Our automation team looks after the trailer-frame lines in all our plants, and we keep losing manual welders. I want our own six-axis arm for MIG welding, about twenty a year. We'll install and repair them ourselves, so bought parts must be catalogue parts, and a dead motor has to come out without taking the arm apart at its main joints.

It stands on the cell's steel floor plate: four M10 threads on a 350 mm square, plus two 10 mm pins, each 125 mm from the centre on the side-to-side line. The frames are long, so I need at least 2.3 m from the base axis to the tool flange, 300 degrees of swing, and at least 80 degrees a second on the three big axes. It carries 6 kg at an ISO 9409-1-50-4-M6 flange. The torch is our standard 350 A gas-cooled one, with a 42 mm body and a 14 mm lead. The nozzle should come back to a seam within 0.5 mm. Most bays only have 220 V single phase. Our hoist takes 350 kg. It's a welding shop, so expect spatter and grinding dust round the clock.

If the power fails, the arm stays where it is, even fully stretched, and it still knows its position next morning. If a drive runs away at full speed, the three big axes must hit something solid that stops them. I'd like to stay near 20,000 euros an arm, without the control cabinet. The maker is a steel fabricator. Their own mill is too small for the big pieces, so that work gets hired out, and there's no money for patterns or moulds.

**Design reasoning**

**1. What a long arm asks of its joints**

The shoulder decides this robot. I set the lengths at 297 mm from base axis to shoulder, 900 mm to the elbow, 1,163 mm to the tilt axis (1,141 along, 224 up) and 180 mm to the flange. That gives 2,540 mm of reach.

The 6 kg ask only 6 × 9.81 × 2.243 = 132 N m of the shoulder, J2. The links ask far more: with them I estimate 1,540 N m at J2, 440 N m at J3 and 28 N m at J5, all stretched level. Mass far out is therefore the thing to save.

**2. One-sided arm, direct drives, no linkage**

- *Parallel linkage.* It would bring the elbow's motor down to the shoulder. Motor and reducer weigh about 26 kg, so it would save 26 × 9.81 × 0.9 = 230 N m. It also adds a lever, a rod and their bearings, and limits how far the elbow folds. J2 can carry the 230 N m, so the linkage loses.
- *Upper arm forked round the turret.* This needs two aligned bearings and encloses the motor. A single crossed roller ring, 250 × 332 mm, takes load and tilting moment together. The arm then stands on one side and the motor comes out on the other.

**3. Torque, axis by axis**

| Axis | Motor, ratio | Rated / peak, N m | Asked, N m |
|---|---|---|---|
| J1 | 6 N m, 117.6 | 530 / 1,590 | acceleration only |
| J2 | 15 N m, 156 | 1,600 / 3,900 | 1,540 |
| J3 | 15 N m, 101 | 630 / 1,590 | 440 |
| J4 | 1.27 N m, 64 | 50 / 100 | about 28 |
| J5 | 1.27 N m, 80 | 34 / 74 | 28 |
| J6 | 1.27 N m, 50 | 50 / 150 | 60 N × 0.135 m = 8 |

At J2 the motor could give 15 × 156 = 2,340 N m before losses. The reducer is the limit, so the drive's current is held down to suit it. All six motors are 220 V servos with brakes.

**4. A hollow column for the cables**

A motor on J1's axis would block the way up. It stands 84 mm behind the axis instead. Its 20-tooth pinion drives a 64-tooth gear on a hollow 36.75:1 reducer, and a tube of 44 mm bore takes nine motor cables up the middle. A loose turn in the pedestal takes up the swing.

**5. Links from plate, drum and pipe**

Castings need patterns, which twenty a year and the price aim don't allow. Up to the wrist, the links are laser-cut plate, rolled drums and pipe, nearly all in S235.

- *Upper arm:* a closed box, 366 mm wide at the knee, because it bends in its swing plane. If one 4 × 45 mm side wall took everything at J2's peak, it would see 3,900 / 0.362 = 10.8 kN, or 60 MPa.
- *Forearm:* pipe, 88.9 × 4 mm. All of J3's peak gives 1,590,000 / 21,700 = 73 MPa. Weld fatigue, here and in the upper arm, has still to be worked out.
- *Base plate:* S355, 10 mm. J2's peak tips it about the drum's far edge, 425 mm from a corner screw, which then holds 9.2 kN. At the pedestal wall that bends the plate's corner to about 225 MPa. A crash into J2's buffer asks more, so the plate must grow to 12 mm (see 11).

Each drum has one turned floor that centres both bearing ring and reducer.

**6. A wrist that holds the seam**

A motor on the tilt axis would widen the fork. J5's motor lies in the fork box and drives a belt, 28 to 28 teeth. The 80:1 strain wave gear comes after the belt, so belt stretch reaches the hand divided by 80.

J4's gearbox sits behind the elbow. A clamped bellows coupling and a pressed shaft follow it, so no key adds play after the gearbox. J6's motor stands inside the tilt block.

The torch bracket is cranked so that the nozzle's end lies within about 1 mm of J6's axis. J6's play then hardly moves it, and turning J6 swings the torch about a point close to the weld.

**7. Leads in spatter**

Motor cables run mostly inside the links, but loop in the open at shoulder and elbow. The hand's leads have a rolling loop in a printed guide and wrap round the pivot spacer. They come off separately from the main harness. The torch lead arches outside, over the forearm, where wire feeds round wide bends and the lead can be changed alone.

**8. Stopping a runaway**

J1 has a steel tooth that meets a 25 × 20 mm S355 bar. In a crash the bar bends and is renewed. J2 and J3 each have two polyurethane buffers that meet a 50 mm block. J2's block runs about 110 degrees round its drum, so that it stops the arm before the floor does.

**9. Making**

- Plates: laser-cut, the thick stop blocks and buffer lugs by plasma; arm spine and walls bent once; drums and rims rolled.
- Drum floors, hub floors and pivot hubs: turned, then drilled.
- Steel weldments: MAG fillets, with TIG at the forearm flange; stress relieved. Each link's seats and gauge holes are then cut from one datum on a hired boring mill.
- Tilt block: 6061 tube and plates, TIG welded.
- Drive discs: turned C45, so they grow with their rings when warm.
- J1 gears: 16MnCr5, hobbed and hardened.
- Stem and tilt axle: 42CrMo4 bar bought already hardened and tempered.
- Cable guide and hub liner: printed PA12, which needs no mould.
- Bought: servos, reducers, rings, belt, coupling, buffers, seals, connectors and torch.

**10. Assembly and service**

1. Weld, machine and paint the links.
2. Build J1 under the turret, then screw on the pedestal from inside, through the base plate.
3. Press in the cable tube and lower the J1 motor into mesh.
4. Fit the shoulder drive, then the upper arm with its 18 screws.
5. Build the elbow complete and screw it on.
6. Slide in the forearm with its ring, shaft and coupling; clamp the coupling through a hole in the elbow tube.
7. Add the fork with the strain gear's outer ring, then tilt block, the rest of the gear, motor and belt.
8. Draw in the harness from the pedestal, plugs first. Fit J6 and the torch.
9. Fill with grease, test brakes and earthing, and set each zero with a gauge pin, J6's with a gauge bar laid on tilt block and torch bracket.

The J2 and J3 motors draw out with their input gears while the link stays on its ring. The link must be propped first, since the brake leaves with the motor. So must the hand, for J4 or J5. J1 lifts out, J4 comes off the back, J5 comes out through one side of the fork, with its plugs reached through the other, and J6 with its gearhead.

**11. Check against the brief**

- *Reach 2.3 m:* met, 2,540 mm.
- *Payload 6 kg:* to be tested. By estimate the rated torques are enough with the load's centre near the flange, but J2 has only 4% in hand, and it gives rated torque only up to 65 degrees a second; faster moves with the arm stretched must be short. The links must be weighed and J2's load over a weld cycle worked out; if it's too high, J2 needs a larger reducer.
- *Swing 300 degrees:* met, 340 between stops and 336 in software.
- *80 degrees a second:* met, 90, 90 and 110, at J2 only in short moves when the arm is stretched and loaded.
- *Nozzle within 0.5 mm:* missed for now. J4's 3 arcmin alone is 532 × 0.00087 = 0.46 mm with the hand square to the forearm. That leaves too little for the other axes, so J4 needs a gearbox of 1 arcmin, which gives 532 × 0.00029 = 0.15 mm but costs more. Few two-stage planetary gearboxes are that tight, so a catalogue one that fits must still be found. J1 counts more: stretched, the nozzle is 297 + 2,595 = 2,892 mm from its axis, where 0.5 mm is 0.6 arcmin. The play of its reducer and gears must be worked out too. Then the whole arm has to be tested.
- *350 kg hoist:* met. Dry mass is 280 kg; with leads and grease it may come near 310 kg, to be weighed.
- *220 V single phase:* not shown. The motors are all 220 V, but rated 7 kW together, or 32 A from one phase before losses. The cabinet needs drives that take single phase up to 2.3 kW. What do your bays' fuses bear?
- *Holds without power:* met. J2's brake holds 25 × 156 = 3,900 N m against 1,540, and the other axes have more in hand. J5's brake acts through its belt, so a broken belt frees the hand. As on other robots with belts in the wrist, the belt must be checked and renewed at set intervals, and the hand propped before anyone works under it.
- *Keeps its position:* met, a lithium cell keeps the encoders counting; at 0.2 mA, 16 hours take 3 mAh of its 2,400 or so.
- *Mechanical stops:* missed at J1, where I estimate 420 J against 430 J in the bar, which is thin. J1 needs a stronger bar; its size, and whether tooth, dowels and pedestal bear the higher force, have to be worked out. The rest is to be tested. On a level floor the elbow would come down at about 110 degrees from upright, and the stretched arm's nozzle, 900 + 1,163 + 532 = 2,595 mm from a shoulder 527 mm up, at about 102. J2's buffer therefore meets its block at 85 degrees, and its 12 degrees of squeeze end at 97. There the stretched arm's weight adds to J2's 275 J or so. A 40 × 60 mm buffer would hold 550 J against 275 + 242 = 517 J, which is thin. The 50 × 80 mm one has 2.083 times the volume and holds 1,146 J against 275 + 1,540 × 0.203 = 588 J. Being longer, it pushes hardly harder, by estimate 37 kN against 35. At 197 mm from J2's axis that still tips the base with 7.3 kN m, where J2's peak gives 3.9, and would bend the 10 mm base plate's corner to 225 × 7.3 / 3.9 = 421 MPa, past the 355 that S355 bears. The base plate must be 12 mm thick, which brings this down to 421 / 1.44 = 292 MPa. J3 has 230 J against about 115 + 440 × 0.148 = 180 J. All this counts on the safety-rated limits cutting the drives 2 degrees earlier: J2's peak would add 3,900 × 0.203 = 792 J and J3's 235 J, too much for either buffer. That the cut comes in time must be shown, or the limits set farther in.
- *Floor plate, tool flange, torch:* the sizes are met, but each torch needs an M4 thread 8.5 mm deep in its side. May your torches be drilled there, clear of gas and live parts?
- *Catalogue parts:* missed in part. The J1 and J5 reducers need dowel holes, which must be ordered or drilled. Rings and J6's gearhead aren't sold with gauge holes, so those of J1 to J4 lie outside the rings, in parts we make and in small ears welded to them, and J6 has its gauge bar. Would you stock J1 and J5 reducers with their dowel holes already in?
- *Motors out without splitting main joints:* met.
- *Spatter and dust:* to be tested. Rings are sealed; the torch lead and the motor cables' loops are exposed. They need spatter sleeves, which aren't in the model yet, and the motors' sealing class must go into their order.
- *20,000 euros:* not costed; quotes must come in before release. Plate links, reducers without main bearings and three identical wrist motors serve it.

Trade-offs I accept: the base plate is light and relies on a steel floor, not anchors in concrete. The torch has no breakaway, so a strike is caught only by the drives' current limits. That stays open: do you want a breakaway mount? The controller ends J2 at 83 degrees from upright, 2 before the buffer touches, so the upper arm can't lean farther forward even where the floor would allow it.

The model below has neither J4's tighter gearbox, nor J1's stronger bar, nor the 12 mm base plate. All three hold up its release.

design.py (build123d, millimetres) builds the pieces and their assembly, and ends with product, the parts list, where each made piece names the folder of its shop programs. Its other words: bodies: what moves as one, the first standing still; joins: how the copies of a body hold; joints: a tree, each at 0 in the pose drawn; stops: copies that meet at the end of a range; couples: gears, screws, belts and cables; cables: drawn only; order: each copy with the way it comes from, and how far; show: about six seconds of the product at work; stands: false if it is held, hung or bolted down; mounted: what a wall, door or bench holds; yearly: how many are made in a year; spec: the ratings, loads, sizes and flows of such a product; drives: what moves each axis; tools: tool points with their payload. Part 1 of 5:

FILE: design.py
"""Six-axis welding robot: welded steel links on crossed roller rings, AC servos with cycloidal and planetary reducers, MIG torch."""
import math
from collections import namedtuple
from functools import cache

from build123d import *


# ---- Axes, as posed
J2_X, J2_Z = 297, 527
ARM_L, ARM_LEAN = 900, 25  # J2 to J3; leaning back from upright
ELBOW_RISE, FOREARM_L = 224, 1141  # J3 up to the roll axis; along it to J5
FLANGE_L, HAND_LEAN = 180, 25  # J5 to the tool flange; leaning forward from plumb
SLEW_Z = 237  # seat of the J1 ring
SEAT_Y = 98  # seats of the J2 and J3 rings, from the middle plane

# ---- Shop standards
PITCH = {3: 0.5, 4: 0.7, 5: 0.8, 6: 1, 8: 1.25, 10: 1.5}
TAP_DRILL = {3: 2.5, 4: 3.3, 5: 4.2, 6: 5, 8: 6.8, 10: 8.5}
CLEAR = {3: 3.4, 4: 4.5, 5: 5.5, 6: 6.6, 8: 9, 10: 11}
HEAD = {3: 5.5, 4: 7, 5: 8.5, 6: 10, 8: 13, 10: 16}  # ISO 4762
SINK = {3: 6.5, 4: 7.6, 5: 9.5, 6: 11, 8: 14, 10: 17.5}
HEX = {3: 2.5, 4: 3, 5: 4, 6: 5, 8: 6, 10: 8}
Key = namedtuple("Key", "w h seat way")  # width, height, depth in the shaft and in the hub
KEYS = {14: Key(5, 5, 3, 2.3), 19: Key(6, 6, 3.5, 2.8), 20: Key(6, 6, 3.5, 2.8), 28: Key(8, 7, 4, 3.3)}  # DIN 6885, by shaft
POINT = 140  # drill point
FIT, HUB_FIT = 0.04, 0.1  # play of a pilot, off the spigot; of one on a welded link
RING_FIT = 0.02  # of the spigots and pilots by which the rings of J1 to J3 centre their reducers; each is finished to its measured ring or case
GAP = 0.1  # root gap of a weld
LEAD_IN = 0.5
EDGE_BREAK = 0.4  # on cut edges that lie open to the hand; it is drawn where it is filed, on pieces that no barrel or jaws take
DOWEL_D, DOWEL_L, DOWEL_OUT, DOWEL_DEEP = 6, 10, 4, 5.5  # ISO 2338; how far it stands out, and the hole that takes it
DOWEL_SLOT_L = DOWEL_D + 1  # where two dowels locate a link, the second stands in a slot that points at the first
ZERO_EAR, ZERO_EAR_T = 20, 6  # at its zero, a gauge pin of the dowels' size drops through one link into the next, outside their ring: width and thickness of the ears for it
Bolts = namedtuple("Bolts", "pcd n m start", defaults=[0])

# ---- Crossed roller rings, bought to these sizes: outside, race, bore, top of the outer ring, inner ring from and to, screws of both, place of the gauge holes beside it
Ring = namedtuple("Ring", "od race bore high low top outer inner zero", defaults=[None])
SHOULDER_RING = Ring(332, 293, 250, 28, 4, 22, Bolts(313, 12, 6, 15), Bolts(270, 18, 6, 90 + ARM_LEAN), Bolts(368, 1, DOWEL_D, -90))
BASE_RING = SHOULDER_RING._replace(inner=Bolts(270, 18, 6, 10), zero=Bolts(380, 1, DOWEL_D, -45))
ELBOW_RING = Ring(262, 225, 183, 28, 4, 22, Bolts(244, 12, 6, 15), Bolts(203, 18, 6, ARM_LEAN), Bolts(298, 1, DOWEL_D, 54))
ROLL_RING = Ring(184, 141, 84, 22, 3, 17, Bolts(164, 8, 6, 22.5), Bolts(102, 12, 5), Bolts(204, 1, DOWEL_D, -60))
PIVOT_RING = Ring(95, 70, 40, 12, 0, 12, Bolts(85, 8, 4), Bolts(54, 8, 4))
RING_H = 30  # seat to the next link at J1 to J3
SPIGOT_H = 3  # enters the outer ring
GREASE_D, GREASE_AT, GREASE_Z = 5, (-102, 60), 14  # base ring, other rings
BASE_RING_SINK, ROLL_RING_SINK, PIVOT_SINK = 8, 7.5, 5.5  # counterbores in the inner rings

# ---- Servos: frame, body round, flange corner round, flange, pilot, its height, screws, shaft, its length, length, plug box
Servo = namedtuple("Servo", "w round corner flange pilot boss bolts shaft reach length box")
LARGE = Servo(152, 166, 200, 12, 130, 5, Bolts(182, 4, 8, 45), 28, 58, 188, (92, 41, 72))
MEDIUM = Servo(110, 116, 146, 12, 95, 5, Bolts(130, 4, 8, 45), 19, 38, 175, (40, 30, 44))
SMALL = Servo(60, 76, 80, 7, 50, 3, Bolts(70, 4, 5, 45), 14, 30, 112, (42, 20, 25))
BOX_OVERHANG, BOX_DROP, BOX_MOUTH, BOX_PLUG = 23, 23, (76, 7, 2), (18, 7, 6)  # terminal box of the large servo; its spare entry: size, up, from the rear
BOX_RIM, BOX_LID, BOX_FEET, LID_SCREW_IN = (2, 8), (4, 6), (102, 10, 34), 7  # rim and lid: step and height; feet: across both, height, length
RIVET_D, RIVETS_AT, RIVET_PITCH = 3, 116, (65, 58)  # holes for a rating plate in the large servo's side, from the rear
SOCKET_NECK, END_COVER, COVER_SCREWS, SEAM_W = (24, 14), 19, (14, 32), 0.6  # small servo: neck under its sockets; its encoder's cover, and that cover's screws
CAP_T = 3
RIBS, RIB_PITCH, RIB_W, RIB_ENDS = 3, 13, 6, (10, 21)  # shallow grooves along the small servo
Plug = namedtuple("Plug", "m d length on")  # thread, body, length, how far it screws on
POWER_PLUG, WRIST_PLUG = Plug(23, 27, 36, 10), Plug(15, 19, 36, 8)  # M23 and M15 servo plugs, pitch 1
SOCKETS = {LARGE: (25,), MEDIUM: (0,), SMALL: (11, -11)}  # off the box's middle; the small servo has one for power and one for its encoder
CORE, DISC, BRAKE, ROOM = 0.55, 0.5, 0.68, 0.7  # rotor, brake disc, brake and their room, as shares of the frame
SERVO_LEVELS = (0.14, 0.62, 0.68, 0.8, 0.85, 0.95)  # windings, brake and encoder, from and to, as shares of the length
NOTCH = (35, 44, 40)  # in one rear corner of the large servo

# ---- Pedestal
BASE_W, BASE_T, BASE_R = 372, 10, 10
ANCHOR_PITCH, ANCHOR_D = 350, 11  # for M10 screws of class 10.9, tightened to 65 N m in the cell's steel floor plate
BASE_OPENING = 170  # way in to the J1 carrier's screws
FLOOR_PINS, FLOOR_PIN_D = [(0, -125), (0, 125)], 10  # reamed for two pins in the floor
PEDESTAL_D, PEDESTAL_TOP, PEDESTAL_STEP = 356, 226, 5
PEDESTAL_T, SHELL_T = 8, 5  # wall of the pedestal; of drums and rims
BACK_ANGLE, BACK_X, BACK_W, BACK_T = 20, 166, 116, 8  # flat back for the socket
PEDESTAL_FLANGE_T, PEDESTAL_FLANGE_BORE = 15, 284
BULKHEAD_T, BULKHEAD_BORE, DRIVER_HOLE = 10, 100, 13
CARRIER_SEAT, CARRIER_SEAT_H = 191, 1  # sunk after welding
BULKHEAD_WINDOW = (122, 42, 46)  # radius, width, angle
EARTH_SPOTS, EARTH_M = [(-105, 0), (-135, 0)], 5  # under the bulkhead, for the leads of arm and connector plate
MAIN_EARTH_AT, MAIN_EARTH_M, MAIN_WASHER = (-35, 100), 8, (8.4, 16, 1.6)  # outside on the back, on a bare spot: takes the cabinet's earth lead of 10 mm2
PANEL_Z, PANEL, PANEL_T, WINDOW = 90, (108, 146), 5, (80, 124)
PANEL_SPOTS = [(x, y) for x in (-47, 47) for y in (-66, 0, 66)]
PANEL_EARTH_AT = (-14, 56)
SOCKET_D, SOCKET_OUT, SOCKET_W, SOCKET_HOLES = 57.15, 21, 63.5, 49.2  # MIL-DTL-5015 shell 36: thread 2 1/4-16, barrel, flange, its holes
SOCKET_Y, SOCKET_T, SOCKET_BACK = -21, 4, (54, 36)  # it lies behind the plate, in a closed back shell
SOCKET_PINS = (Bolts(40, 24, 2), Bolts(28, 16, 2), Bolts(16, 12, 2))
SOCKET_SPOTS = [(x * SOCKET_HOLES / 2, SOCKET_Y + y * SOCKET_HOLES / 2) for x in (-1, 1) for y in (-1, 1)]
BOARD, BOARD_T, BOARD_Y, BOARD_HOLE = (74, 40), 1.6, 30, 3.2
BOARD_SPOTS = [(x, y) for x in (-33, 33) for y in (-16, 16)]
BOARD_PLUG, HOLDER_AT, HOLDER_PEGS, PEG_D = (18, -11), (-26, 6), ((2.75, 6), (49.23, -6)), 2.64  # AA cell holder; its pegs lie from its plus pin
BUTTON_AT, BUTTON_HOLE, LAMP_AT, LAMP_HOLE = (-22, -11), 5, (-10, -11), 3.5  # battery test, on the board's underside
LOCK_WASHER = (5.3, 10, 0.6)  # DIN 6798 A

# ---- J1 drive, from the ring's seat
MODULE, GEAR_TEETH, PINION_TEETH, BACKLASH = 2, 64, 20, 0.08
MESH = MODULE * (GEAR_TEETH + PINION_TEETH) / 2
GEAR_Z, GEAR_W, GEAR_BORE, GEAR_BOLTS = 9, 18, 64, Bolts(80, 6, 5)
PINION_W, PINION_HUB, PINION_L = 20, 33, 28
SET_SCREW_Z = 24
DRIVE_RING_Z, DRIVE_RING_BORE = 2, 216
BASE_CASE_BOLTS, BASE_CARRIER_BOLTS = Bolts(233, 12, 8, 15), Bolts(146, 8, 10, 22.5)
BASE_CASE_FLANGE, BASE_CARRIER_Z, BASE_RATIO = 20, -72, 36.75
BASE_DOWELS = Bolts(270, 2, DOWEL_D, 80)
TUBE_D, TUBE_BORE, TUBE_SEAT, TUBE_COLLAR, TUBE_COLLAR_T, TUBE_END, TUBE_PRESS = 50, 44, 52, 56, 4, -80, 0.08
BASE_SEAL = (TUBE_D, 72, 8)  # DIN 3760
BASE_O_RING, BASE_O_RING_GROOVE = (218, 1.5), (2, 1.15)  # in the case's flange; the joints above it take flange sealant
# Gear pair and reducers run in lithium EP grease, NLGI 00. It goes in at a nipple at the bottom, until it comes out of the open port at the top.
# The axis then runs warm, and a vent plug, which opens at 0.2 bar, closes that port. With the nipple out, the joint drains.
FILL_AT, FILL_HOLE, FILL_Z, VENT_AT = (-73, 0), 20, -57, (85, 0)  # under the carrier, the way to it through the bulkhead, and its mouth below the discs; in the turret's floor
PORT_ANGLES, PORT_DEEP, PORT_WAY = (285, 105), 11, 4  # nipple and vent in the case's flange at J2 and J3

# ---- End stops, for full speed with the arm stretched and loaded
J1_RANGE, J2_RANGE, J3_RANGE = (-170, 170), (-27, 110), (-177, 55)  # the controller's safety-rated limits lie 2 degrees inside, and cut the drives
# At J1 a tooth meets a steel bar, which bears the drive's peak torque elastically. In a crash it bends, takes 430 J in 7 degrees at under 5 kN m, and is then renewed.
SLEW_LUG, SLEW_LUG_T, STOP_GAP = (109.5, 128, 140), 15, 1.5  # radii of the ring and of its tooth; its plate; room beside the bar
SLEW_DOWEL = (8, 45)  # two, through lug and reducer's flange into the drive ring; the lug fits the one behind its tooth and clears the other
SLEW_DOWEL_SEAT = SLEW_DOWEL[0] - 0.02  # P7, in the reducer's flange
SLEW_DOWEL_SLOT = (9, 8.2)  # radial, in the drive ring: the pilot centres the reducer, and the dowels catch it if its screws slip in a crash
SLEW_STOP, SLEW_STOP_PLAY = (25, 20), 0.5  # flat bar, and its play in bulkhead and foot
STOP_FOOT, STOP_FOOT_Z, STOP_M = (15, 56, 20), 80, 8  # forked foot on the shell: prongs, width, plate; its level; the bar's screw
# At J2 and J3 two polyurethane buffers on the arm's lug meet one block on the drum. Squeezed to half their length they take 1,146 and 230 J. J2's forward end, 85 degrees from upright, leaves room for that before the floor.
Stop = namedtuple("Stop", "d length angle spread travel")  # buffer; the lug's angle as posed, the buffers' from it, and how far it turns on the drum
SHOULDER_STOP, ELBOW_STOP = Stop(50, 80, 126, 44, (-J2_RANGE[1], -J2_RANGE[0])), Stop(30, 45, -65, 42, J3_RANGE)
BUFFER_M, BUFFER_STUD, BUFFER_TAP, BUFFER_PLATE, BUFFER_ROOM = 8, 20, 22, 3, 4  # stud and its thread in the lug; steel plate; room to swell
LUG_GAP, LUG_WAIST, LUG_HEAD = 2.5, 15, (20, 50)  # from the drum; width between its heads; length of a head, and with its slope
STOP_T = 50  # plate of the blocks; a lug's is as thick as its buffers

# ---- Turret
FLOOR_T, FLOOR_W, FLOOR_TAP = 12, 352, 8.5
FLOOR_X = (-178, -74, 80, 300)  # rear, the wide stretch, front
TURRET_W, TURRET_T, TURRET_REAR_TOP = 142, 4, (-146, 527)
GUSSETS, GUSSET_T = ((-68, 237), (74, 285)), 5  # place, height
SHOULDER_DRUM_L, DRUM_SET_BACK = 183, 2
CABLE_SLOT, SHOULDER_SLOT, ELBOW_SLOT = (44, 28), (-60, 138), (0, 146)  # a plug passes; angle from the top, and distance along the drum
DRUM_CLIP = (-20, 117)  # likewise
DRUM_RIBS, DRUM_RIB = 3, (22, 165)  # in the shoulder's drum; so low that the reducer passes

# ---- Shoulder and elbow: drum, ring, reducer's pilot and flange, its screws, hub pilot, ratio
Joint = namedtuple("Joint", "drum ring pilot flange case carrier hub_pilot ratio")
SHOULDER = Joint(336, SHOULDER_RING, 240, 280, Bolts(260, 12, 8), Bolts(170, 12, 10), 200, 156)
ELBOW = Joint(266, ELBOW_RING, 170, 202, Bolts(186, 12, 8), Bolts(110, 8, 10), 150, 101)
DRUM_FLOOR_T, CASE_FLANGE_T = 14, 20
DISC_Z, DISC_BORE, DISC_RECESS = 6, 60, 4  # the drive discs are of steel, so that they grow as their rings do
DISC_PILOT_H, DISC_WALL = 6, 4  # what is left of them to save weight: pilot in the ring, wall inside the carrier's screws
REDUCER_END, REDUCER_TAIL, REDUCER_RECESS, INPUT_D = -98, 170, 110, 45
ADAPTER_T, ADAPTER_SPIGOT, ADAPTER_BORE, ADAPTER_BOLTS, ADAPTER_TAP, ADAPTER_SINK = 32, 3.5, 52, Bolts(152, 4, 8, 30), 16, 13
INPUT_SCREW_Z, SUN_SCREW_Z = -32, 16  # head of the screw that draws the input gear onto its motor; set screw of a sun shaft
MOTOR_SEAL, O_RING = (INPUT_D, 62, 8), (120, 2)
SEALING_RING, CARRIER_CAP_T = (8.2, 11.9, 1), 4  # DIN 7603 A under that screw; the cap that shuts the way to it
ADAPTER_CLIP, ADAPTER_CLIP_TAP = (-30, 16), 9  # thread for a cable clip in one side: along, up

# ---- Upper arm: x from J2 to J3, y toward its rear, z out from the rings
KNEE, KNEE_W = (360, 67.5), 366
ARM_BACK_T, SPINE_T, WALL_T, ROOF_T = 6, 6, 4, 3
SPINE_R, WALL_R = 8, 5  # inside bend radii
RIDGE_H, ROOF_PITCH = 126, 23
RIM_H, SHOULDER_RIM_SLOPE, ELBOW_RIM_SLOPE = 90, 0.23, 0.28
HUB_PILOT_H = 3.5
SPINE_HOLE, SPINE_HOLES = 60, ((60,), (110, 210, 310))
DIAPHRAGM_AT, DIAPHRAGM_HOLE = 240, (72, 48, 50)  # out from the ridge, up, diameter
ENTRIES, ENTRY_HOLE = ((290, -5), (645, -50)), 40  # where the cables go in and out; a plug passes
ENTRY, ENTRY_T, ENTRY_BOLTS = (72, 48), 10, Bolts(56, 2, 5)  # split clamp on each hole
ARM_EARTH_AT = [(225, -25), (585, -70)]
KNEE_CLIP = 2  # corners of the roofs clear the bends
HORN = 1.6  # narrowest end of a plate that runs out on a drum

# ---- Elbow housing: z along the roll axis from the ring's seat
ELBOW_DRUM_L, ELBOW_DRUM_SLOPE = 117, 0.5
HOUSING_W, END_PLATE_T, RIB_T = 180, 8, 6
HOUSING_IN = ELBOW.drum + 2 * GAP
BAY = (HOUSING_IN - 2 * RIB_T) / 3
PIPE_D, PIPE_T, FOREARM_T = 88.9, 3.2, 4  # walls
FIN_TOP = 89
PIPE_HOLE, PIPE_HOLE_AT, PIPE_HOLE_AHEAD = 32, -45, 0
SMALL_GROMMET = (26, 22, 29)  # hole, bore, rim
BUSH, BUSH_WALL, BUSH_LIP = (34, 22), 1.5, 3  # slot that a wrist plug passes, lined by a split bush
RIB_HOLE, RIB_HOLE_AT, REAR_HOLE_AT, LEAD_CLIP_AT = SMALL_GROMMET[0], (60, -52), (56, -32), (55, 22)
# In the transport pose, J1 55, J2 3, J3 53, the robot hangs upright from a swivel eye in the rear plate; it stays on the hook until it is anchored.
EYE_AT, EYE_M = (-25, 65), 10
FRONT_BORE, FRONT_RECESS, FRONT_RECESS_H = 80, 150, 2
GEARBOX_D, GEARBOX_L, GEARBOX_FLANGE, GEARBOX_FLANGE_T, ROLL_RATIO = 76, 67, 74, 20, 64
GEARBOX_PILOT, GEARBOX_BOLTS, GEARBOX_COLLAR, GEARBOX_REACH = 50, Bolts(62, 4, 5, 45), 7, 40
ROLL_END_D, ROLL_SHAFT_D, ROLL_PRESS = 20, 25, 0.045  # the shaft is pressed into the drive disc
COUPLING_D, COUPLING_L, COUPLING_HUB, COUPLING_Z = 70, 82, 26, 14  # bellows coupling with clamp hubs; where it starts on the gearbox
BELLOWS, FOLDS, COUPLING_SLIT = (46, 52, 66), 5, 1.5  # bore, root and crest of its folds
COUPLING_SCREW, COUPLING_TURN, KEY_HOLE = (22, 10, 10), -30, 14  # clamp screw: off the axis, from the end, head from the slit; the way to it through the tube
ROLL_H, ROLL_HUB_D, ROLL_HUB_Z, ROLL_PILOT_Z, ROLL_SPIGOT, ROLL_HOLE = 23, 32, -10, 11, 82, (0, -27.5)
ROLL_DOWEL = Bolts(120, 1, DOWEL_D, 15)

# ---- Forearm and fork: from J5
FOREARM_FLANGE_T, FOREARM_BORE = 8, 76
NECK_H, NECK_ROOT, FOREARM_BEVEL, BACKING_H = 10, 2.5, 3.5, 4  # welding neck: the tube is butt-welded right through, onto a backing spigot
PLUG_T, PLUG_GRIP = 3, 0.3  # soft flush plugs, a little oversize, close the holes that the roll ring's screws pass
FORK_L, FORK_W, FORK_H, SKIN_T = 404, 222, 120, 3
FORK_GAP, FORK_DEEP = 123, 176  # the window that the tilt block swings in
FRAME_T, FRAME_OUT, FRAME_OPENING = 8, 4, (203, 77)
END_PLATE, FORK_EARTH_AT = (218, 116), [(0, -31), (0, 31)]  # earth screws
FORK_SPOTS = [(x, y) for x in (-99, 99) for y in (-47, 47)]
FORK_DOWELS = [(-60, -47.5), (60, 47.5)]
FORK_GUSSET, FORK_GUSSET_T = (66, 184, 38), 6  # length, width at root and tip
PIVOT_Y, HUB_MOUTH, HUB_SHOULDER, HUB_SHOULDER_T, CHEEK_HOLE = 90, 100, 77, 5, 100
SHIM_T = 0.5  # mean; each shim is cut from the foil that its fork's width calls for
STUB_D, STUB_BORE, STUB_FLOOR, STUB_PILOT, SPOT_FACE = 64, 36, 7, 16, (65, 1)  # spacer on the cable side; its pilot and seat in the block
BELT_WINDOW, BELT_FRAME_T = (-356, -66, 88), 4  # under the belt cover: from, to, height
COVER_SPOTS = [(x, y) for x in (-380, -225, -70) for y in (-50.5, 50.5)]
CABLE_WINDOW, CABLE_COVER_SPOTS = (-380, -66, 96), [(x, y) for x in (-390, -58) for y in (-40, 40)]  # likewise on the cable side
TILT_ZERO = (-72, -35)  # gauge hole through the cheek into the block

# ---- The hand's leads, in one sleeve: they wrap the pivot spacer by 30 to 270 degrees, and a rolling loop in a guide takes up the rest
WRAP_R, LOOP_R, LOOP_X = 40, 37, -153  # their line round the spacer and round the loop; the loop's middle as posed, which rolls from -130 to -214
WAY, GUIDE_T, GUIDE_PLAY = (18, 17), 1.6, 0.2  # their way, wide and high; wall of guide and liner; play of these
GUIDE_X, GUIDE_POST = (-218, -116, -18), 10  # middle of the guide's round end, its front wall, the end of its snout; thickness of that wall
GUIDE_SPOTS, GUIDE_FOOT = [(-121, -14), (-121, 20)], 5  # its screws, and the plastic under their heads
LINER_D, LINER_BORE, LINER_GAP = 104, 100, (108, 142)  # in hub and cheek; angles between which the leads leave it
HUB_WINDOW, HUB_WINDOW_X = (70, 22), -40  # slot in the hub's wall for the snout
FORK_CLIP_X = -106  # holds the loop's fixed end
LINK, LINK_AT, LINK_PITCH = (26, 13, 10), (-205, 22), 19  # two in-line connectors on the guide: size of a mated pair, middle, distance
CRADLE_H, CRADLE_MOUTH, FINGER, BARB = 4, 9, (10, 2), 0.6  # their cradles: end walls and the gap in them; spring fingers' width and lead-in, their barbs

# ---- J5 drive: a belt on the fast side, and a strain wave gear on the tilt axis; levels from the middle plane
BELT_PITCH, BELT_TEETH, BELT_W, PULLEY_TEETH = 5, 134, 9, 28  # HTD 5M
BELT_LAND, BELT_BACK, BELT_TOOTH = 0.57, 1.17, ((1.5, 0), (1.25, 1.2), (0.6, 1.95))
GROOVE_W, GROOVE_DEEP, PULLEY_W = 3.2, 2.2, 9.5
TILT_RATIO, SPLINE_D, SPLINE_BORE, SPLINE_W, SPLINE_Y, SPLINE_BOLTS = 80, 70, 50.9, 7.5, 61, Bolts(62, 12, 3, 15)  # cup set, size 20
CUP_D, CUP_T, CUP_DEEP, CUP_BOSS, CUP_BOLTS = 50.4, 0.5, 21.3, (32, 4.3), Bolts(25, 8, 4)  # two of its eight holes take dowels
WAVE_D, WAVE_W, WAVE_BORE, WAVE_SPIGOT_H, WAVE_BOLTS = 49, 6.5, 20, 5.5, Bolts(30, 4, 3, 45)
PULLEY_SEAL = (40, 52, 5)  # lip seal in the gear hub's web, on the pulley's hardened neck
BELT_ROOM, BELT_SLOT = 72, (56, 13)  # in the gear hub: 2 clear of each edge of the belt
TILT_BOSS_D, TILT_BOSS_BORE, TILT_BOSS_FLOOR = 62, 53, 8  # boss in the block that the cup sits in
AXLE_D, AXLE_SHOULDER, AXLE_FLANGE_T, AXLE_TAP, AXLE_DOWEL = 15, 17.5, 3.7, 13, (4, 16)
AXLE_WAY, AXLE_WAY_Y = 3, 58  # with the cap's screw out, fresh grease goes down the axle and through this hole into the cup
BEARING_D, BEARING_W, BEARING_RACES, BEARING_PRESS, PULLEY_LIP = 24, 5, (17.9, 18.3), 0.01, 21  # 6802-2RS, whose seals shut the pulley's bore
PIVOT_CAP_T, PIVOT_CAP_SPIGOT_H = 3.5, 4.5
FACE_SEAL, FACE_SEAL_LIP, FACE_SEAL_GROOVE = (75, 82, 2.3), 0.5, (4, 1.8)  # spring-loaded, in the block; it is 0.4 higher when free
SEAL_WASHER = (70, 95, 1)  # thrust washer AS 7095, ISO 3031: the hard face that this seal runs on
MOUNT_Y, MOUNT_T, MOUNT_X, MOUNT_W = 62, 5, (-80, 55), 78  # the motor's plate, from the motor's axis
MOUNT_SEAT, MOUNT_SEAT_R = (-90, 67, 82, 1), 10  # from, to, height, depth: sunk in the bulkhead after welding, square to the tilt axis
MOUNT_SPOTS, TAKE_UP, HOOK_AT = [(x, y) for x in (-65, 45) for y in (-31, 31)], (2, 6), (-72, 0)  # its slots let it go back and forward; hole for a spring balance
MOTOR_WINDOW = (-55, 38, 63)  # in the bulkhead: from, to, height
MOTOR_PULLEY_HUB, MOTOR_PULLEY_L, PULLEY_RIM, PULLEY_RIM_T, PULLEY_SCREW_Z = 28, 20, 3, 1, 14.5

# ---- Tilt block and tool: z along J6 from J5
BLOCK_W, BLOCK_L, BLOCK_T, BLOCK_CAP_T = 120, 180, 8, 10
BLOCK_END_T, BLOCK_END_BORE, TWIST_BOLTS = 11, 94, Bolts(130, 4, 6, 45)
HAND_BUSH, BLOCK_SLOT_AT = (34, 18), (42, 140)  # the leads' slot, its radius and angle
HAND_CLIP_AT, HAND_EARTH_AT, CAP_TAP = (0, 24, 90), (-15, -8, 0), 7  # in the cap: place and turn; depth of their threads
TWIST_FLANGE_T, TWIST_STEPS, TWIST_SPIGOT_H, TWIST_RATIO = 20, ((119, 65), (100, 89)), 8, 50
TOOL_D, TOOL_RECESS, TOOL_RECESS_H, TOOL_BOLTS, TOOL_DOWEL = 63, 31.5, 6, Bolts(50, 4, 6, 45), Bolts(50, 1, DOWEL_D)  # ISO 9409-1-50-4-M6
STEM_D, STEM_L, STEM_FLANGE_T, STEM_SPIGOT_H, STEM_ROOT = 16, 137, 12, 4, 6  # flange and root
STEM_SLOT_L = DOWEL_D + 1  # the spigot centres the stem; a radial slot on the dowel sets only its angle
CONE_D, CONE_BAND, CONE_L, CONE_TIP, CONE_BORE, CONE_SCREW_Z = 100, 20, 65, 20, 16.5, 6
TORCH_AT = (287, -296)  # foot of its clamp, from J5
CLAMP_H, CLAMP_D, BOSS_H, BOSS_D, CRANK_W, EAR_W = 32, 50, 24, 40, 20, 28
EAR_R, CRANK_R = 6, 10  # inside corners
CRANK_TOP, CRANK_FOOT = (52, 51), (38, 72)  # where the crank bends: out from the stem, back from the torch
CLAMP_EAR, BOSS_EAR, CLAMP_PINCH, BOSS_PINCH = 42, 30, 31, 18
SAW_D, SAW_W, SAW_OFF, CLAMP_SAW, BOSS_SAW = 63, 2, 9, 33, 24  # slits of the pinch clamps
CROSS_PIN, LOCATOR_M, LOCATOR_SINK, LOCATOR_TAP = (6, 30), 4, 0.5, 12  # a pin fixes the bracket on the stem, a countersunk screw the torch in the bracket
CROSS_PIN_SEAT = CROSS_PIN[0] - 0.02  # reamed undersize in the stem
TORCH_D, TORCH_Z, TORCH_CONE, GRIP_Z, TORCH_LEAD_D = 42, (-17, 133), (17, 32), (69, 108), 14
GRIP_T, NECK_SEAT, LEAD_SEAT, GAS_BORE = 2.5, 30, 3, 5
NECK_D, NECK_DROP, NECK_BEND, NECK_R = 13, 120, 43, 35
NOZZLE_D, NOZZLE_TIP, NOZZLE_AT = 15, 11, (29, 42, 71, 92)  # collar, nozzle, taper and tip, from the neck's corner

# ---- Inside the bought bearings and reducers
SHAFT_GAP, END_GAP = 0.2, 0.5  # round a shaft; between faces that turn
RING_TAP, CARRIER_TAP, CASE_TAP, SHAFT_TAP, MOTOR_TAP, GEARBOX_TAP, TOOL_TAP = 20, 20, 15, 19, 11, 12, 12
CYCLOID_Z, CYCLOID_W, CYCLOID_OVER, CASE_WALL, CASE_BACK = -40, 14, 16, 18, 24
CARRIER_SPIGOT, CARRIER_HOLE, INPUT_END, O_RING_GROOVE = 6, 20, -10, (2.7, 1.5)
BASE_CASE, BASE_CARRIER_D, BASE_CYCLOID_Z = (218, -66), 189, -35  # diameter and foot of the case
BASE_INPUT, BASE_INPUT_COLLAR, BASE_INPUT_FLANGE = (76, 56, -60), (88, -40, -30), 92  # diameter, bore, foot; diameter, from, to
SUN_D, SUN_GEAR_D, SUN_GEAR_L, SUN_END = 24, 12, 6, 33
ROLL_CARRIER, TWIST_CARRIER = (60, -17), (86, 65)  # diameter, front end
GEARBOX_CORNER = 96

# ---- Catalogue parts: board standoff, earth lug, grease nipple DIN 71412, vent plug, cable clip DIN 3016, grommets
STANDOFF_M = 3  # both threads, major diameter
STANDOFF_PITCH = 0.5  # thread pitch
STANDOFF_L = 10  # length of the hexagon, the height that it gives
STANDOFF_STUD = 4  # stud length
STANDOFF_AF = 5.5  # width across flats
STANDOFF_DEPTH = 6  # female thread depth
LUG_HOLE = 5.3  # hole in the palm
LUG_B = 9.5  # palm width
LUG_T = 1.7  # palm thickness
LUG_L = 23  # length overall
LUG_TUBE = 5.5  # tube diameter
LUG_INNER = 3.8  # tube bore
LUG_BARREL = 8  # tube length for the crimp
NIPPLE_M, NIPPLE_DEEP, NIPPLE_AF, NIPPLE_HEX = 6, 5.5, 7, 3
NIPPLE_HEAD = ((6, 0), (4.9, 1.4), (4.9, 2.8), (6.5, 3.8), (6.5, 4.9), (3.2, 7.5))
VENT_M, VENT_DEEP, VENT_AF, VENT_HEX, VENT_H, VENT_BORE = 8, 6, 9, 4, 10, 3  # pitch 1
WASHER = (5.3, 10, 1)  # ISO 7089
CLIP_W, CLIP_T, CLIP_M, CLIP_EAR = 15, 2.5, 5, 6.5  # width, band with its rubber, screw, metal round the screw
BUNDLE_D, WRIST_BUNDLE_D, HAND_BUNDLE_D = 26, 18, 14  # the cables to J3, to J5 and to J6, and beyond
GROMMET_LIP, GROMMET_WALL = 2, 2

# ---- Worked out
UP = (Align.CENTER, Align.CENTER, Align.MIN)
FLIP = Rot(180, 0, 0)


def sin(degrees):
    return math.sin(math.radians(degrees))


def cos(degrees):
    return math.cos(math.radians(degrees))


def polar(radius, degrees):
    return Vector(radius * cos(degrees), radius * sin(degrees))


def heading(v):
    return math.degrees(math.atan2(v.Y, v.X))


def frame(origin, x, z):
    return Plane(origin, x_dir=x, z_dir=z).location


J3_X, J3_Z = J2_X - ARM_L * sin(ARM_LEAN), J2_Z + ARM_L * cos(ARM_LEAN)
J5_X, J4_Z = J3_X + FOREARM_L, J3_Z + ELBOW_RISE
HOUSING_L = HOUSING_IN + 2 * END_PLATE_T
ROLL_X = J3_X + HOUSING_L / 2
FLOOR_Z = SLEW_Z + RING_H + FLOOR_T
PEDESTAL_IN = PEDESTAL_D - 2 * PEDESTAL_T - 2 * GAP
BULKHEAD_Z = BASE_CARRIER_Z + CARRIER_SEAT_H - BULKHEAD_T
FORK_BACK = FORK_L + FRAME_OUT
PIPE_START = ROLL_H + FOREARM_FLANGE_T + NECK_H
PIPE_L = J5_X - FORK_BACK - END_PLATE_T - ROLL_X - PIPE_START
FORK_IN = FORK_H - 2 * SKIN_T - 2 * GAP
CHEEK_Y = FORK_GAP / 2 + SKIN_T
ROLL_SHAFT_L = ROLL_HUB_Z + HOUSING_L - COUPLING_Z - COUPLING_L  # between its shoulders
BLOCK_IN = BLOCK_W - 2 * BLOCK_T - 2 * GAP
BELT_C = BELT_PITCH * (BELT_TEETH - PULLEY_TEETH) / 2
CUP_Y, WEB_Y = SPLINE_Y - CUP_DEEP, SPLINE_Y + SPLINE_W
WEB_HOLE, WEB_T = PULLEY_SEAL[1:]
WEB_TOP, WAVE_TOP = WEB_Y + WEB_T, SPLINE_Y + WAVE_W
BELT_Y, BEARING_Y = WEB_TOP + BELT_SLOT[1] / 2, WAVE_TOP + WAVE_SPIGOT_H
AXLE_Y = CUP_Y + CUP_BOSS[1]
ROOF_SLOPE = sin(ROOF_PITCH) / cos(ROOF_PITCH)

SLEW = Pos(0, 0, SLEW_Z)
PANEL_AT = frame((-BACK_X, 0, PANEL_Z), (0, -1, 0), (-1, 0, 0))
BOARD_AT = PANEL_AT * Pos(0, BOARD_Y, -STANDOFF_L) * Rot(0, 180, 0)
SHOULDER_AT = frame((J2_X, -SEAT_Y, J2_Z), (1, 0, 0), (0, -1, 0))
ELBOW_AT = frame((J3_X, -SEAT_Y, J3_Z), (1, 0, 0), (0, -1, 0))
ARM_AT = SHOULDER_AT * Pos(0, 0, RING_H) * Rot(0, 0, 90 + ARM_LEAN)
ROLL_AT = frame((ROLL_X, 0, J4_Z), (0, 1, 0), (1, 0, 0))
FORK_AT = Pos(J5_X, 0, J4_Z)
JOINT_FACE = frame((J5_X - FORK_BACK, 0, J4_Z), (0, 1, 0), (1, 0, 0))  # between end plate and fork
BELT_SIDE = FORK_AT * Rot(-90, 0, 0)  # z out through the cheek
CABLE_SIDE = FORK_AT * Rot(90, 0, 0)
HAND_AT = FORK_AT * frame((0, 0, 0), (cos(HAND_LEAN), 0, sin(HAND_LEAN)), (sin(HAND_LEAN), 0, -cos(HAND_LEAN)))
TOOL_AT = HAND_AT * Pos(0, 0, FLANGE_L)
CLAMP_AT = FORK_AT * Pos(TORCH_AT[0], 0, TORCH_AT[1])
BOSS_AT = CLAMP_AT.inverse() * TOOL_AT * Pos(0, 0, STEM_L) * FLIP  # foot of the stem's boss, on the torch bracket
NOZZLE_FRAME = CLAMP_AT * Pos(0, 0, -NECK_DROP) * Rot(0, 180 + NECK_BEND, 0)
J1_MOTOR = Pos(-MESH, 0, FLOOR_Z) * Rot(0, 0, 90) * FLIP
PINION_AT = SLEW * Pos(-MESH, 0, GEAR_Z - (PINION_W - GEAR_W) / 2) * Rot(0, 0, 180 / PINION_TEETH)
LARGE_MOTOR = Pos(0, 0, REDUCER_END - ADAPTER_T)
GEARBOX_AT = ROLL_AT * Pos(0, 0, -HOUSING_L)
COUPLING_AT = GEARBOX_AT * Pos(0, 0, COUPLING_Z) * Rot(0, 0, COUPLING_TURN)
J4_MOTOR = GEARBOX_AT * Pos(0, 0, -GEARBOX_L - GEARBOX_FLANGE_T)
MOUNT_AT = BELT_SIDE * Pos(-BELT_C, 0, MOUNT_Y)
J5_MOTOR = MOUNT_AT * Rot(0, 0, 90)
TWIST_AT = HAND_AT * Pos(0, 0, BLOCK_L / 2)
J6_MOTOR = TWIST_AT * Pos(0, 0, -TWIST_SPIGOT_H) * Rot(0, 0, 90)


# ---- Sketches and features that many pieces share
def spots(bolts):
    return [tuple(polar(bolts.pcd / 2, bolts.start + 360 * k / bolts.n))[:2] for k in range(bolts.n)]


def chamfered(profile):
    """A half section (diameter, z) as (radius, z); a third number chamfers that corner."""
    corners, out = [Vector(p[0] / 2, p[1]) for p in profile], []
    for k, p in enumerate(profile):
        here, near = corners[k], (corners[k - 1], corners[(k + 1) % len(corners)])
        out += [here + (n - here).normalized() * p[2] for n in near] if len(p) > 2 else [here]
    return [(v.X, v.Y) for v in out]


def section(profile):
    with BuildSketch(Plane.XZ) as half:
        Polygon(*chamfered(profile), align=None)
    return half.sketch


def outline(corners, plane=Plane.XY):
    with BuildSketch(plane) as shape:
        Polygon(*corners, align=None)
    return shape.sketch


def square_round(width, across, z=0):
    """A square whose corners are turned off."""
    with BuildSketch(Plane.XY.offset(z)) as shape:
        Rectangle(width, width)
        Circle(across / 2, mode=Mode.INTERSECT)
    return shape.sketch


def rounds(at, d, z0, z1, mode=Mode.SUBTRACT):
    """Holes (or pins) between two levels."""
    with Locations(*[(x, y, min(z0, z1)) for x, y in at]):
        Cylinder(d / 2, abs(z1 - z0), align=UP, mode=mode)


def drilled(at, d, face, depth):
    """Blind holes with the drill's point; a negative depth goes down from the face."""
    rounds(at, d, face, face + depth)
    with Locations(*[Pos(x, y, face + depth) * (FLIP if depth < 0 else Rot()) for x, y in at]):
        Cone(d / 2, 0, d / 2 * cos(POINT / 2) / sin(POINT / 2), align=UP, mode=Mode.SUBTRACT)


def tapped(at, m, face, depth):
    """Blind threads, drilled a pitch and a half deeper."""
    rounds(at, m, face, face + depth)
    drilled(at, TAP_DRILL[m], face, depth + math.copysign(1.6 * PITCH[m], depth))


def counterbored(bolts, face, far, deep=None):
    """Screw holes from face to far, with the heads sunk in the face."""
    rounds(spots(bolts), CLEAR[bolts.m], face, far)
    rounds(spots(bolts), SINK[bolts.m], face, face + math.copysign(deep or bolts.m + 0.5, far - face))


def countersunk(at, m, face, way):
    """Holes for ISO 10642 screws whose heads lie in the face, which looks toward way."""
    with Locations(*[Pos(x, y, face) * (FLIP if way < 0 else Rot()) for x, y in at]):
        CounterSinkHole(CLEAR[m] / 2, 1.12 * m, counter_sink_angle=90)


def cross_thread(m, radius, z, angle):
    """A thread through a round wall, toward its axis."""
    with Locations(Plane((0, 0, z), z_dir=polar(1, angle))):
        Cylinder(m / 2, radius + 1, align=UP, mode=Mode.SUBTRACT)


def dowel_holes(at, face, way):
    drilled(at, DOWEL_D, face, way * DOWEL_DEEP)


def dowel_line(pair):
    return heading(Vector(pair[1]) - Vector(pair[0]))


def dowel_pair(pair, face, way):
    """A hole for the first dowel, and a slot for the second."""
    dowel_holes(pair[:1], face, way)
    with BuildSketch(Plane.XY.offset(face)) as slot, Locations(pair[1]):
        SlotOverall(DOWEL_SLOT_L, DOWEL_D, rotation=dowel_line(pair))
    extrude(slot.sketch, amount=way * DOWEL_DEEP, mode=Mode.SUBTRACT)


def gauge_ear(ring, d):
    """A small plate on a round of this diameter, with the hole for the gauge pin beside the ring."""
    with BuildPart() as ear:
        with BuildSketch():
            with Locations(Rot(0, 0, ring.zero.start)):
                Rectangle((ring.zero.pcd + ZERO_EAR) / 2, ZERO_EAR, align=(Align.MIN, Align.CENTER))
            Circle(d / 2 + GAP, mode=Mode.SUBTRACT)
        extrude(amount=ZERO_EAR_T)
        rounds(spots(ring.zero), DOWEL_D, 0, ZERO_EAR_T)
    return ear.part


def face_groove(ring, groove, z):
    """Half section of an O-ring's groove in a face that looks toward +z, from the outside in."""
    (bore, _), (wide, deep) = ring, groove
    return [(bore + 2 * wide, z), (bore + 2 * wide, z - deep), (bore, z - deep), (bore, z)]


def keyway(shaft, z0, z1):
    with Locations((0, 0, z0)):
        Box(shaft / 2 + KEYS[shaft].way, KEYS[shaft].w, z1 - z0, align=(Align.MIN, Align.CENTER, Align.MIN), mode=Mode.SUBTRACT)


def key_floor(shaft):
    """Floor of the key's seat in a shaft along z, on its +x side."""
    return Plane.YZ.offset(shaft / 2 - KEYS[shaft].seat)


def key_seat(shaft, z, length):
    with BuildSketch(key_floor(shaft)) as seat:
        with Locations((0, z)):
            SlotOverall(length, KEYS[shaft].w, rotation=90)
    return seat.sketch


def tangent(point, centre, radius, side):
    """Where a line from the point touches the circle."""
    away = Vector(point) - Vector(centre)
    return Vector(centre) + polar(radius, heading(away) + side * math.degrees(math.acos(radius / away.length)))


def rolled(d, length, slope=0, slot=None, clip=None):
    """A drum rolled from plate. Its far edge rises by slope toward +x; a cable's slot and its clip's thread lie at (angle, distance along)."""
    rise = slope * (d - SHELL_T) / 2
    with BuildPart() as drum:
        revolve(section([(d - 2 * SHELL_T, 0), (d, 0), (d, length + 2 * rise), (d - 2 * SHELL_T, length + 2 * rise)]), Axis.Z)
        if slope:  # the edge stays square to the plate
            edges = [Edge.make_ellipse(math.hypot(r, rise), r, Plane((0, 0, length), x_dir=(r, 0, rise), z_dir=(-rise, 0, r))) for r in (d / 2 - SHELL_T - 1, d / 2 + 1)]
            add(Solid.extrude(Face.make_surface_from_curves(*edges), (0, 0, 4 * rise)), mode=Mode.SUBTRACT)
        if slot:
            with BuildSketch(Plane((0, 0, slot[1]), x_dir=(0, 0, 1), z_dir=polar(1, slot[0]))):
                SlotOverall(*CABLE_SLOT)
            extrude(amount=d, mode=Mode.SUBTRACT)
        if clip:
            cross_thread(CLIP_M, d / 2, *clip[::-1])
    return drum.part


# ---- Pedestal
def make_base_plate():
    with BuildPart() as plate:
        with BuildSketch():
            RectangleRounded(BASE_W, BASE_W, BASE_R)
            with GridLocations(ANCHOR_PITCH, ANCHOR_PITCH, 2, 2):
                Circle(ANCHOR_D / 2, mode=Mode.SUBTRACT)
        extrude(amount=BASE_T)
        rounds([(0, 0)], BASE_OPENING, 0, BASE_T)
        rounds([*spots(BASE_RING.outer), *EARTH_SPOTS], DRIVER_HOLE, 0, BASE_T)  # for the driver
        rounds(FLOOR_PINS, FLOOR_PIN_D, 0, BASE_T)
    return plate.part


def flatted(d):
    """A disc with a flat where the pedestal's back stands."""
    with BuildSketch() as disc:
        Circle(d / 2)
        with Locations((BACK_T + GAP - BACK_X, 0)):
            Rectangle(d, d, align=(Align.MAX, Align.CENTER), mode=Mode.SUBTRACT)
    return disc.sketch


def make_pedestal_shell():
    inside, high = PEDESTAL_D - 2 * PEDESTAL_T, PEDESTAL_TOP - BASE_T
    wall = section([(inside, 0), (PEDESTAL_D, 0), (PEDESTAL_D, high), (inside, high)]).rotate(Axis.Z, BACK_ANGLE - 180)
    with BuildPart() as shell:
        revolve(wall, Axis.Z, 360 - 2 * BACK_ANGLE)
        fillet(shell.faces().sort_by(SortBy.AREA)[-1].edges().sort_by(Axis.Z)[1:], EDGE_BREAK)  # top and ends, filed
    return shell.part


def make_pedestal_back():
    with BuildPart() as back:
        with BuildSketch():
            with Locations((0, BASE_T - PANEL_Z)):
                Rectangle(BACK_W, SLEW_Z - PEDESTAL_FLANGE_T - BASE_T, align=(Align.CENTER, Align.MIN))
            RectangleRounded(*WINDOW, 4, mode=Mode.SUBTRACT)
        extrude(amount=BACK_T)
        rounds(PANEL_SPOTS, 4, 0, BACK_T)  # M4
        rounds([MAIN_EARTH_AT], MAIN_EARTH_M, 0, BACK_T)
    return back.part


def seat_profile(bore, d, t, ring):
    """A floor with a spigot for a ring's outer race."""
    return [(bore, -t, LEAD_IN), (d, -t, LEAD_IN), (d, 0, LEAD_IN), (ring.race - RING_FIT, 0), (ring.race - RING_FIT, SPIGOT_H, LEAD_IN), (bore, SPIGOT_H, LEAD_IN)]


PEDESTAL_FLANGE_D = PEDESTAL_D - 2 * PEDESTAL_STEP
PEDESTAL_FLANGE = seat_profile(PEDESTAL_FLANGE_BORE, PEDESTAL_FLANGE_D, PEDESTAL_FLANGE_T, BASE_RING)
PEDESTAL_FLANGE[1:2] = [(PEDESTAL_IN, -PEDESTAL_FLANGE_T, LEAD_IN), (PEDESTAL_IN, PEDESTAL_TOP - SLEW_Z), (PEDESTAL_FLANGE_D, PEDESTAL_TOP - SLEW_Z)]  # it sits on the shell


def make_pedestal_flange():
    with BuildPart() as flange:
        revolve(section(PEDESTAL_FLANGE), Axis.Z)
        rounds(spots(BASE_RING.outer), CLEAR[BASE_RING.outer.m], -PEDESTAL_FLANGE_T, 0)
    return flange.part


SLEW_STOP_X = SLEW_LUG[1] + STOP_GAP + SLEW_STOP[0] / 2  # middle of J1's stop bar

def make_pedestal_bulkhead():
    radius, width, angle = BULKHEAD_WINDOW
    with BuildPart() as bulkhead:
        extrude(flatted(PEDESTAL_IN), amount=BULKHEAD_T)
        with BuildSketch():
            Circle(BULKHEAD_BORE / 2)
            for k in range(4):
                SlotArc(Edge.make_circle(radius, start_angle=45 + 90 * k - angle / 2, end_angle=45 + 90 * k + angle / 2), width)
            with Locations(*spots(BASE_CARRIER_BOLTS)):
                Circle(CLEAR[BASE_CARRIER_BOLTS.m] / 2)
            with Locations(FILL_AT):
                Circle(FILL_HOLE / 2)
            with Locations((SLEW_STOP_X, 0)):
                Rectangle(*[side + 2 * SLEW_STOP_PLAY for side in SLEW_STOP])
            with PolarLocations(BASE_RING.outer.pcd / 2, BASE_RING.outer.n, BASE_RING.outer.start):  # notches that the ring's screws pass
                Circle(DRIVER_HOLE / 2)
                Rectangle(2 * DRIVER_HOLE, DRIVER_HOLE, align=(Align.MIN, Align.CENTER))
        extrude(amount=BULKHEAD_T, mode=Mode.SUBTRACT)
        rounds([(0, 0)], CARRIER_SEAT, BULKHEAD_T - CARRIER_SEAT_H, BULKHEAD_T)
        rounds(EARTH_SPOTS, EARTH_M, 0, BULKHEAD_T)
    return bulkhead.part


STANDOFF_SPOTS = [(x, BOARD_Y + y) for x, y in BOARD_SPOTS]
BUTTON_SPOT, LAMP_SPOT = [(-x, BOARD_Y + y) for x, y in (BUTTON_AT, LAMP_AT)]


def make_connector_plate():
    with BuildPart() as plate:
        with BuildSketch():
            RectangleRounded(*PANEL, 6)
            with Locations((0, SOCKET_Y)):
                Circle(SOCKET_D / 2 + 0.4, mode=Mode.SUBTRACT)
            with Locations(*PANEL_SPOTS):
                Circle(CLEAR[4] / 2, mode=Mode.SUBTRACT)
        extrude(amount=PANEL_T)
        countersunk(SOCKET_SPOTS, 4, PANEL_T, 1)
        rounds([PANEL_EARTH_AT], EARTH_M, 0, PANEL_T)
        rounds(STANDOFF_SPOTS, STANDOFF_M, 0, PANEL_T)
        rounds([BUTTON_SPOT], BUTTON_HOLE, 0, PANEL_T)
        rounds([LAMP_SPOT], LAMP_HOLE, 0, PANEL_T)
    return plate.part


def make_battery_board():
    with BuildPart() as board:
        with BuildSketch():
            Rectangle(*BOARD)
            with Locations(*BOARD_SPOTS):
                Circle(BOARD_HOLE / 2, mode=Mode.SUBTRACT)
            with Locations(HOLDER_AT), Locations(*HOLDER_PEGS):
                Circle(PEG_D / 2, mode=Mode.SUBTRACT)
        extrude(amount=BOARD_T)
    return board.part


# ---- J1 drive
def drive_rim(ring, top):
    """Pilot in an inner ring, and the rim that lies on it."""
    return [(ring.bore - RING_FIT, ring.top), (ring.race - 3, ring.top, LEAD_IN), (ring.race - 3, top, LEAD_IN)]


DRIVE_RING = [(DRIVE_RING_BORE, DRIVE_RING_Z, LEAD_IN), (BASE_RING.bore - RING_FIT, DRIVE_RING_Z, LEAD_IN), *drive_rim(BASE_RING, RING_H), (DRIVE_RING_BORE, RING_H, LEAD_IN)]
DRIVE_RING_TAP, SLEW_DOWEL_DEEP = 17, SLEW_DOWEL[1] - SLEW_LUG_T - BASE_CASE_FLANGE + 1.5
SLEW_DOWELS = FAR_DOWEL, TOOTH_DOWEL = spots(Bolts(BASE_CASE_BOLTS.pcd, 2, SLEW_DOWEL[0]))


def make_slew_drive_ring():
    with BuildPart() as ring:
        revolve(section(DRIVE_RING), Axis.Z)
        rounds(spots(BASE_RING.inner), CLEAR[BASE_RING.inner.m], BASE_RING.top, RING_H)
        rounds(spots(BASE_DOWELS), DOWEL_D, BASE_RING.top, RING_H)
        tapped(spots(BASE_CASE_BOLTS), BASE_CASE_BOLTS.m, DRIVE_RING_Z, DRIVE_RING_TAP)
        with BuildSketch(Plane.XY.offset(DRIVE_RING_Z)), Locations(*SLEW_DOWELS):
            SlotOverall(*SLEW_DOWEL_SLOT)
        extrude(amount=SLEW_DOWEL_DEEP, mode=Mode.SUBTRACT)
    return ring.part


def gear_teeth(teeth):
    """A hobbed spur gear's outline, 20 degrees, with a tooth on +x."""
    pitch, nose = MODULE * teeth / 2, 0.3 * MODULE
    half, deep = math.pi * MODULE / 4 - BACKLASH / 2, 1.25 * MODULE - nose
    lean = sin(20) / cos(20)

    def generated(across, down, normal):  # the point that the hob's flank leaves, where its normal meets the pitch point
        roll = across + down * cos(normal) / sin(normal)
        return Vector(pitch - down, across - roll).rotate(Axis.Z, math.degrees(roll / pitch))

    centre = half + deep * lean + nose / cos(20)
    root = [generated(centre - nose * cos(a), deep + nose * sin(a), a) for a in (90, 60, 40, 28, 20)]
    top = sin(20) * (pitch * sin(20) - math.sqrt((pitch + MODULE) ** 2 - (pitch * cos(20)) ** 2))
    downs = [(deep + nose * sin(20)) * (1 - k / 5) + top * k / 5 for k in range(6)]
    flank = [generated(half + down * lean, down, 20) for down in downs]
    with BuildSketch() as gear:
        with BuildLine():
            for k in range(teeth):
                turn = lambda points, side: [Vector(p.X, side * p.Y).rotate(Axis.Z, 360 * k / teeth) for p in points]
                for side in (-1, 1):
                    Spline(*turn(root + flank[1:], side))
                ThreePointArc(*turn(flank[-1:], -1), polar(pitch + MODULE, 360 * k / teeth), *turn(flank[-1:], 1))
                Line(*turn(root[:1], 1), turn(root[:1], -1)[0].rotate(Axis.Z, 360 / teeth))
        make_face()
    return gear.sketch


GEAR_TIP, PINION_TIP = MODULE * (GEAR_TEETH + 2), MODULE * (PINION_TEETH + 2)
CENTRE_GEAR = [(GEAR_BORE, 0, LEAD_IN), (GEAR_TIP, 0), (GEAR_TIP, GEAR_W), (GEAR_BORE, GEAR_W, LEAD_IN)]
PINION = [(MEDIUM.shaft, 0, LEAD_IN), (PINION_TIP, 0), (PINION_TIP, PINION_W), (PINION_HUB, PINION_W), (PINION_HUB, PINION_L, LEAD_IN), (MEDIUM.shaft, PINION_L, LEAD_IN)]


def make_centre_gear():
    with BuildPart() as gear:
        extrude(gear_teeth(GEAR_TEETH), amount=GEAR_W)
        revolve(section([(0, 0), (GEAR_BORE + 2 * LEAD_IN, 0), (GEAR_BORE, LEAD_IN), (GEAR_BORE, GEAR_W - LEAD_IN), (GEAR_BORE + 2 * LEAD_IN, GEAR_W), (0, GEAR_W)]), Axis.Z, mode=Mode.SUBTRACT)
        countersunk(spots(GEAR_BOLTS), GEAR_BOLTS.m, GEAR_W, 1)
    return gear.part


def make_pinion():
    with BuildPart() as pinion:
        extrude(gear_teeth(PINION_TEETH), amount=PINION_L)
        revolve(section([(d + (d == PINION_TIP), *rest) for d, *rest in PINION]), Axis.Z, mode=Mode.INTERSECT)
        keyway(MEDIUM.shaft, 0, PINION_L)
        cross_thread(5, PINION_HUB / 2, SET_SCREW_Z, 90)  # set screw
    return pinion.part


TUBE_TOP = RING_H + FLOOR_T
CABLE_TUBE = [
    (TUBE_BORE, TUBE_END, 1), (TUBE_D, TUBE_END, 1), (TUBE_D, RING_H - 2),
    (TUBE_SEAT + TUBE_PRESS, RING_H), (TUBE_SEAT + TUBE_PRESS, TUBE_TOP),
    (TUBE_COLLAR, TUBE_TOP), (TUBE_COLLAR, TUBE_TOP + TUBE_COLLAR_T, LEAD_IN), (TUBE_BORE, TUBE_TOP + TUBE_COLLAR_T, 1.5),
]


def make_cable_tube():
    with BuildPart() as tube:
        revolve(section(CABLE_TUBE), Axis.Z)
    return tube.part


# ---- End stops
SLEW_LUG_Z = DRIVE_RING_Z - BASE_CASE_FLANGE - SLEW_LUG_T
SLEW_STOP_L = SLEW_Z + SLEW_LUG_Z + SLEW_LUG_T - STOP_FOOT_Z
STOP_SCREW = frame((SLEW_STOP_X + SLEW_STOP[0] / 2, 0, STOP_FOOT[2] / 2), (0, 1, 0), (-1, 0, 0))  # in the floor of the foot's fork
STOP_Z = TURRET_W / 2 - SEAT_Y  # the shoulder's block stands on the turret's side


def make_slew_lug():
    (inner, outer, tip), meet = SLEW_LUG, 180 - J1_RANGE[1]
    half = lambda x: (x * sin(meet) - SLEW_STOP[1] / 2) / cos(meet)  # the tooth's flanks lie flat on the bar
    with BuildPart() as lug:
        with BuildSketch():
            Circle(outer)
            Polygon((-inner, half(inner)), (-tip, half(tip)), (-tip, -half(tip)), (-inner, -half(inner)), align=None)
            Circle(inner, mode=Mode.SUBTRACT)
        extrude(amount=SLEW_LUG_T)
        rounds([*spots(BASE_CASE_BOLTS), FAR_DOWEL], CLEAR[BASE_CASE_BOLTS.m], 0, SLEW_LUG_T)
        rounds([TOOTH_DOWEL], SLEW_DOWEL[0], 0, SLEW_LUG_T)
    return lug.part


def make_slew_stop():
    with BuildPart() as bar:
        with Locations((SLEW_STOP_X, 0)):
            Box(*SLEW_STOP, SLEW_STOP_L, align=UP)
        with Locations(STOP_SCREW):
            rounds([(0, 0)], CLEAR[STOP_M], 0, SLEW_STOP[0])
    return bar.part


def make_stop_foot():
    prong, wide, t = STOP_FOOT
    with BuildPart() as foot:
        with BuildSketch():
            Circle(PEDESTAL_IN / 2)
            with Locations((STOP_SCREW.position.X - prong, 0)):
                Rectangle(wide, wide, align=(Align.MIN, Align.CENTER), mode=Mode.INTERSECT)
                Rectangle(2 * prong, SLEW_STOP[1] + SLEW_STOP_PLAY, mode=Mode.SUBTRACT)
        extrude(amount=t)
        with Locations(STOP_SCREW):
            rounds([(0, 0)], STOP_M, 0, -wide)
    return foot.part


def buffer_radius(joint, stop):
    return joint.drum / 2 + BUFFER_ROOM + stop.d / 2


def buffer_seats(joint, stop):
    """The lug's two faces, each looking along its buffer: the clockwise one first."""
    middle = Vector(buffer_radius(joint, stop), 0, RING_H - BUFFER_ROOM - stop.d / 2)
    return [Rot(0, 0, stop.angle + side * stop.spread) * frame(middle - Vector(0, side * stop.length / 2), (1, 0, 0), (0, side, 0)) for side in (-1, 1)]


def arm_lug(joint, stop):
    inner, outer = joint.drum / 2 + LUG_GAP, buffer_radius(joint, stop) + stop.d / 2
    face, back, tail = [stop.length / 2 + along for along in (0, *LUG_HEAD)]
    head = [(inner / 2, face), (outer, face), (outer, back), (math.sqrt((inner + LUG_WAIST) ** 2 - tail ** 2) - 1, tail)]
    with BuildPart() as lug:
        with BuildSketch(Plane.XY.offset(RING_H)):
            Circle(inner + LUG_WAIST)
            Polygon((0, 0), *[polar(2 * outer, stop.angle + side * stop.spread * 2 / 3) for side in (-1, 1)], align=None, mode=Mode.INTERSECT)
            for side in (-1, 1):
                Polygon(*[(x, -side * y) for x, y in head][::side], align=None, rotation=stop.angle + side * stop.spread)
            Circle(inner, mode=Mode.SUBTRACT)
        extrude(amount=-stop.d)
        for seat in buffer_seats(joint, stop):
            with Locations(seat):
                tapped([(0, 0)], BUFFER_M, 0, -BUFFER_TAP)
    return lug.part


def make_shoulder_lug():
    return arm_lug(SHOULDER, SHOULDER_STOP)


def make_elbow_lug():
    return arm_lug(ELBOW, ELBOW_STOP)


def stop_block(joint, stop):
    """Its ends lie flat on the buffers at the ends of their travel."""
    with BuildPart() as block:
        with BuildSketch(Plane.XY.offset(STOP_Z)):
            Circle(math.hypot(buffer_radius(joint, stop) + stop.d / 2, stop.length / 2))
            Circle(joint.drum / 2 + GAP, mode=Mode.SUBTRACT)
            for side, turn in zip((-1, 1), stop.travel):
                with Locations(Rot(0, 0, stop.angle + side * stop.spread + turn) * Pos(0, side * (stop.length + joint.drum) / 2)):
                    Rectangle(2 * joint.drum, joint.drum, mode=Mode.INTERSECT)
        extrude(amount=STOP_T)
        dowel_holes(spots(joint.ring.zero), STOP_Z + STOP_T, -1)  # for the gauge pin
    return block.part


def make_shoulder_stop():
    return stop_block(SHOULDER, SHOULDER_STOP)


def make_elbow_stop():
    return stop_block(ELBOW, ELBOW_STOP)


# ---- Ears for the gauge pins
def make_base_gauge_ear():
    return gauge_ear(BASE_RING, PEDESTAL_D)


def make_shoulder_gauge_ear():
    return gauge_ear(SHOULDER_RING, SHOULDER.drum)


def make_elbow_gauge_ear():
    return gauge_ear(ELBOW_RING, ELBOW.drum)


def make_forearm_gauge_ear():
    return gauge_ear(ROLL_RING, ROLL_RING.od)


# ---- Turret
J1_MOTOR_SPOTS = [(x - MESH, y) for x, y in spots(MEDIUM.bolts)]
TURRET_HORN = SHOULDER.drum / 2 + GAP + TURRET_T
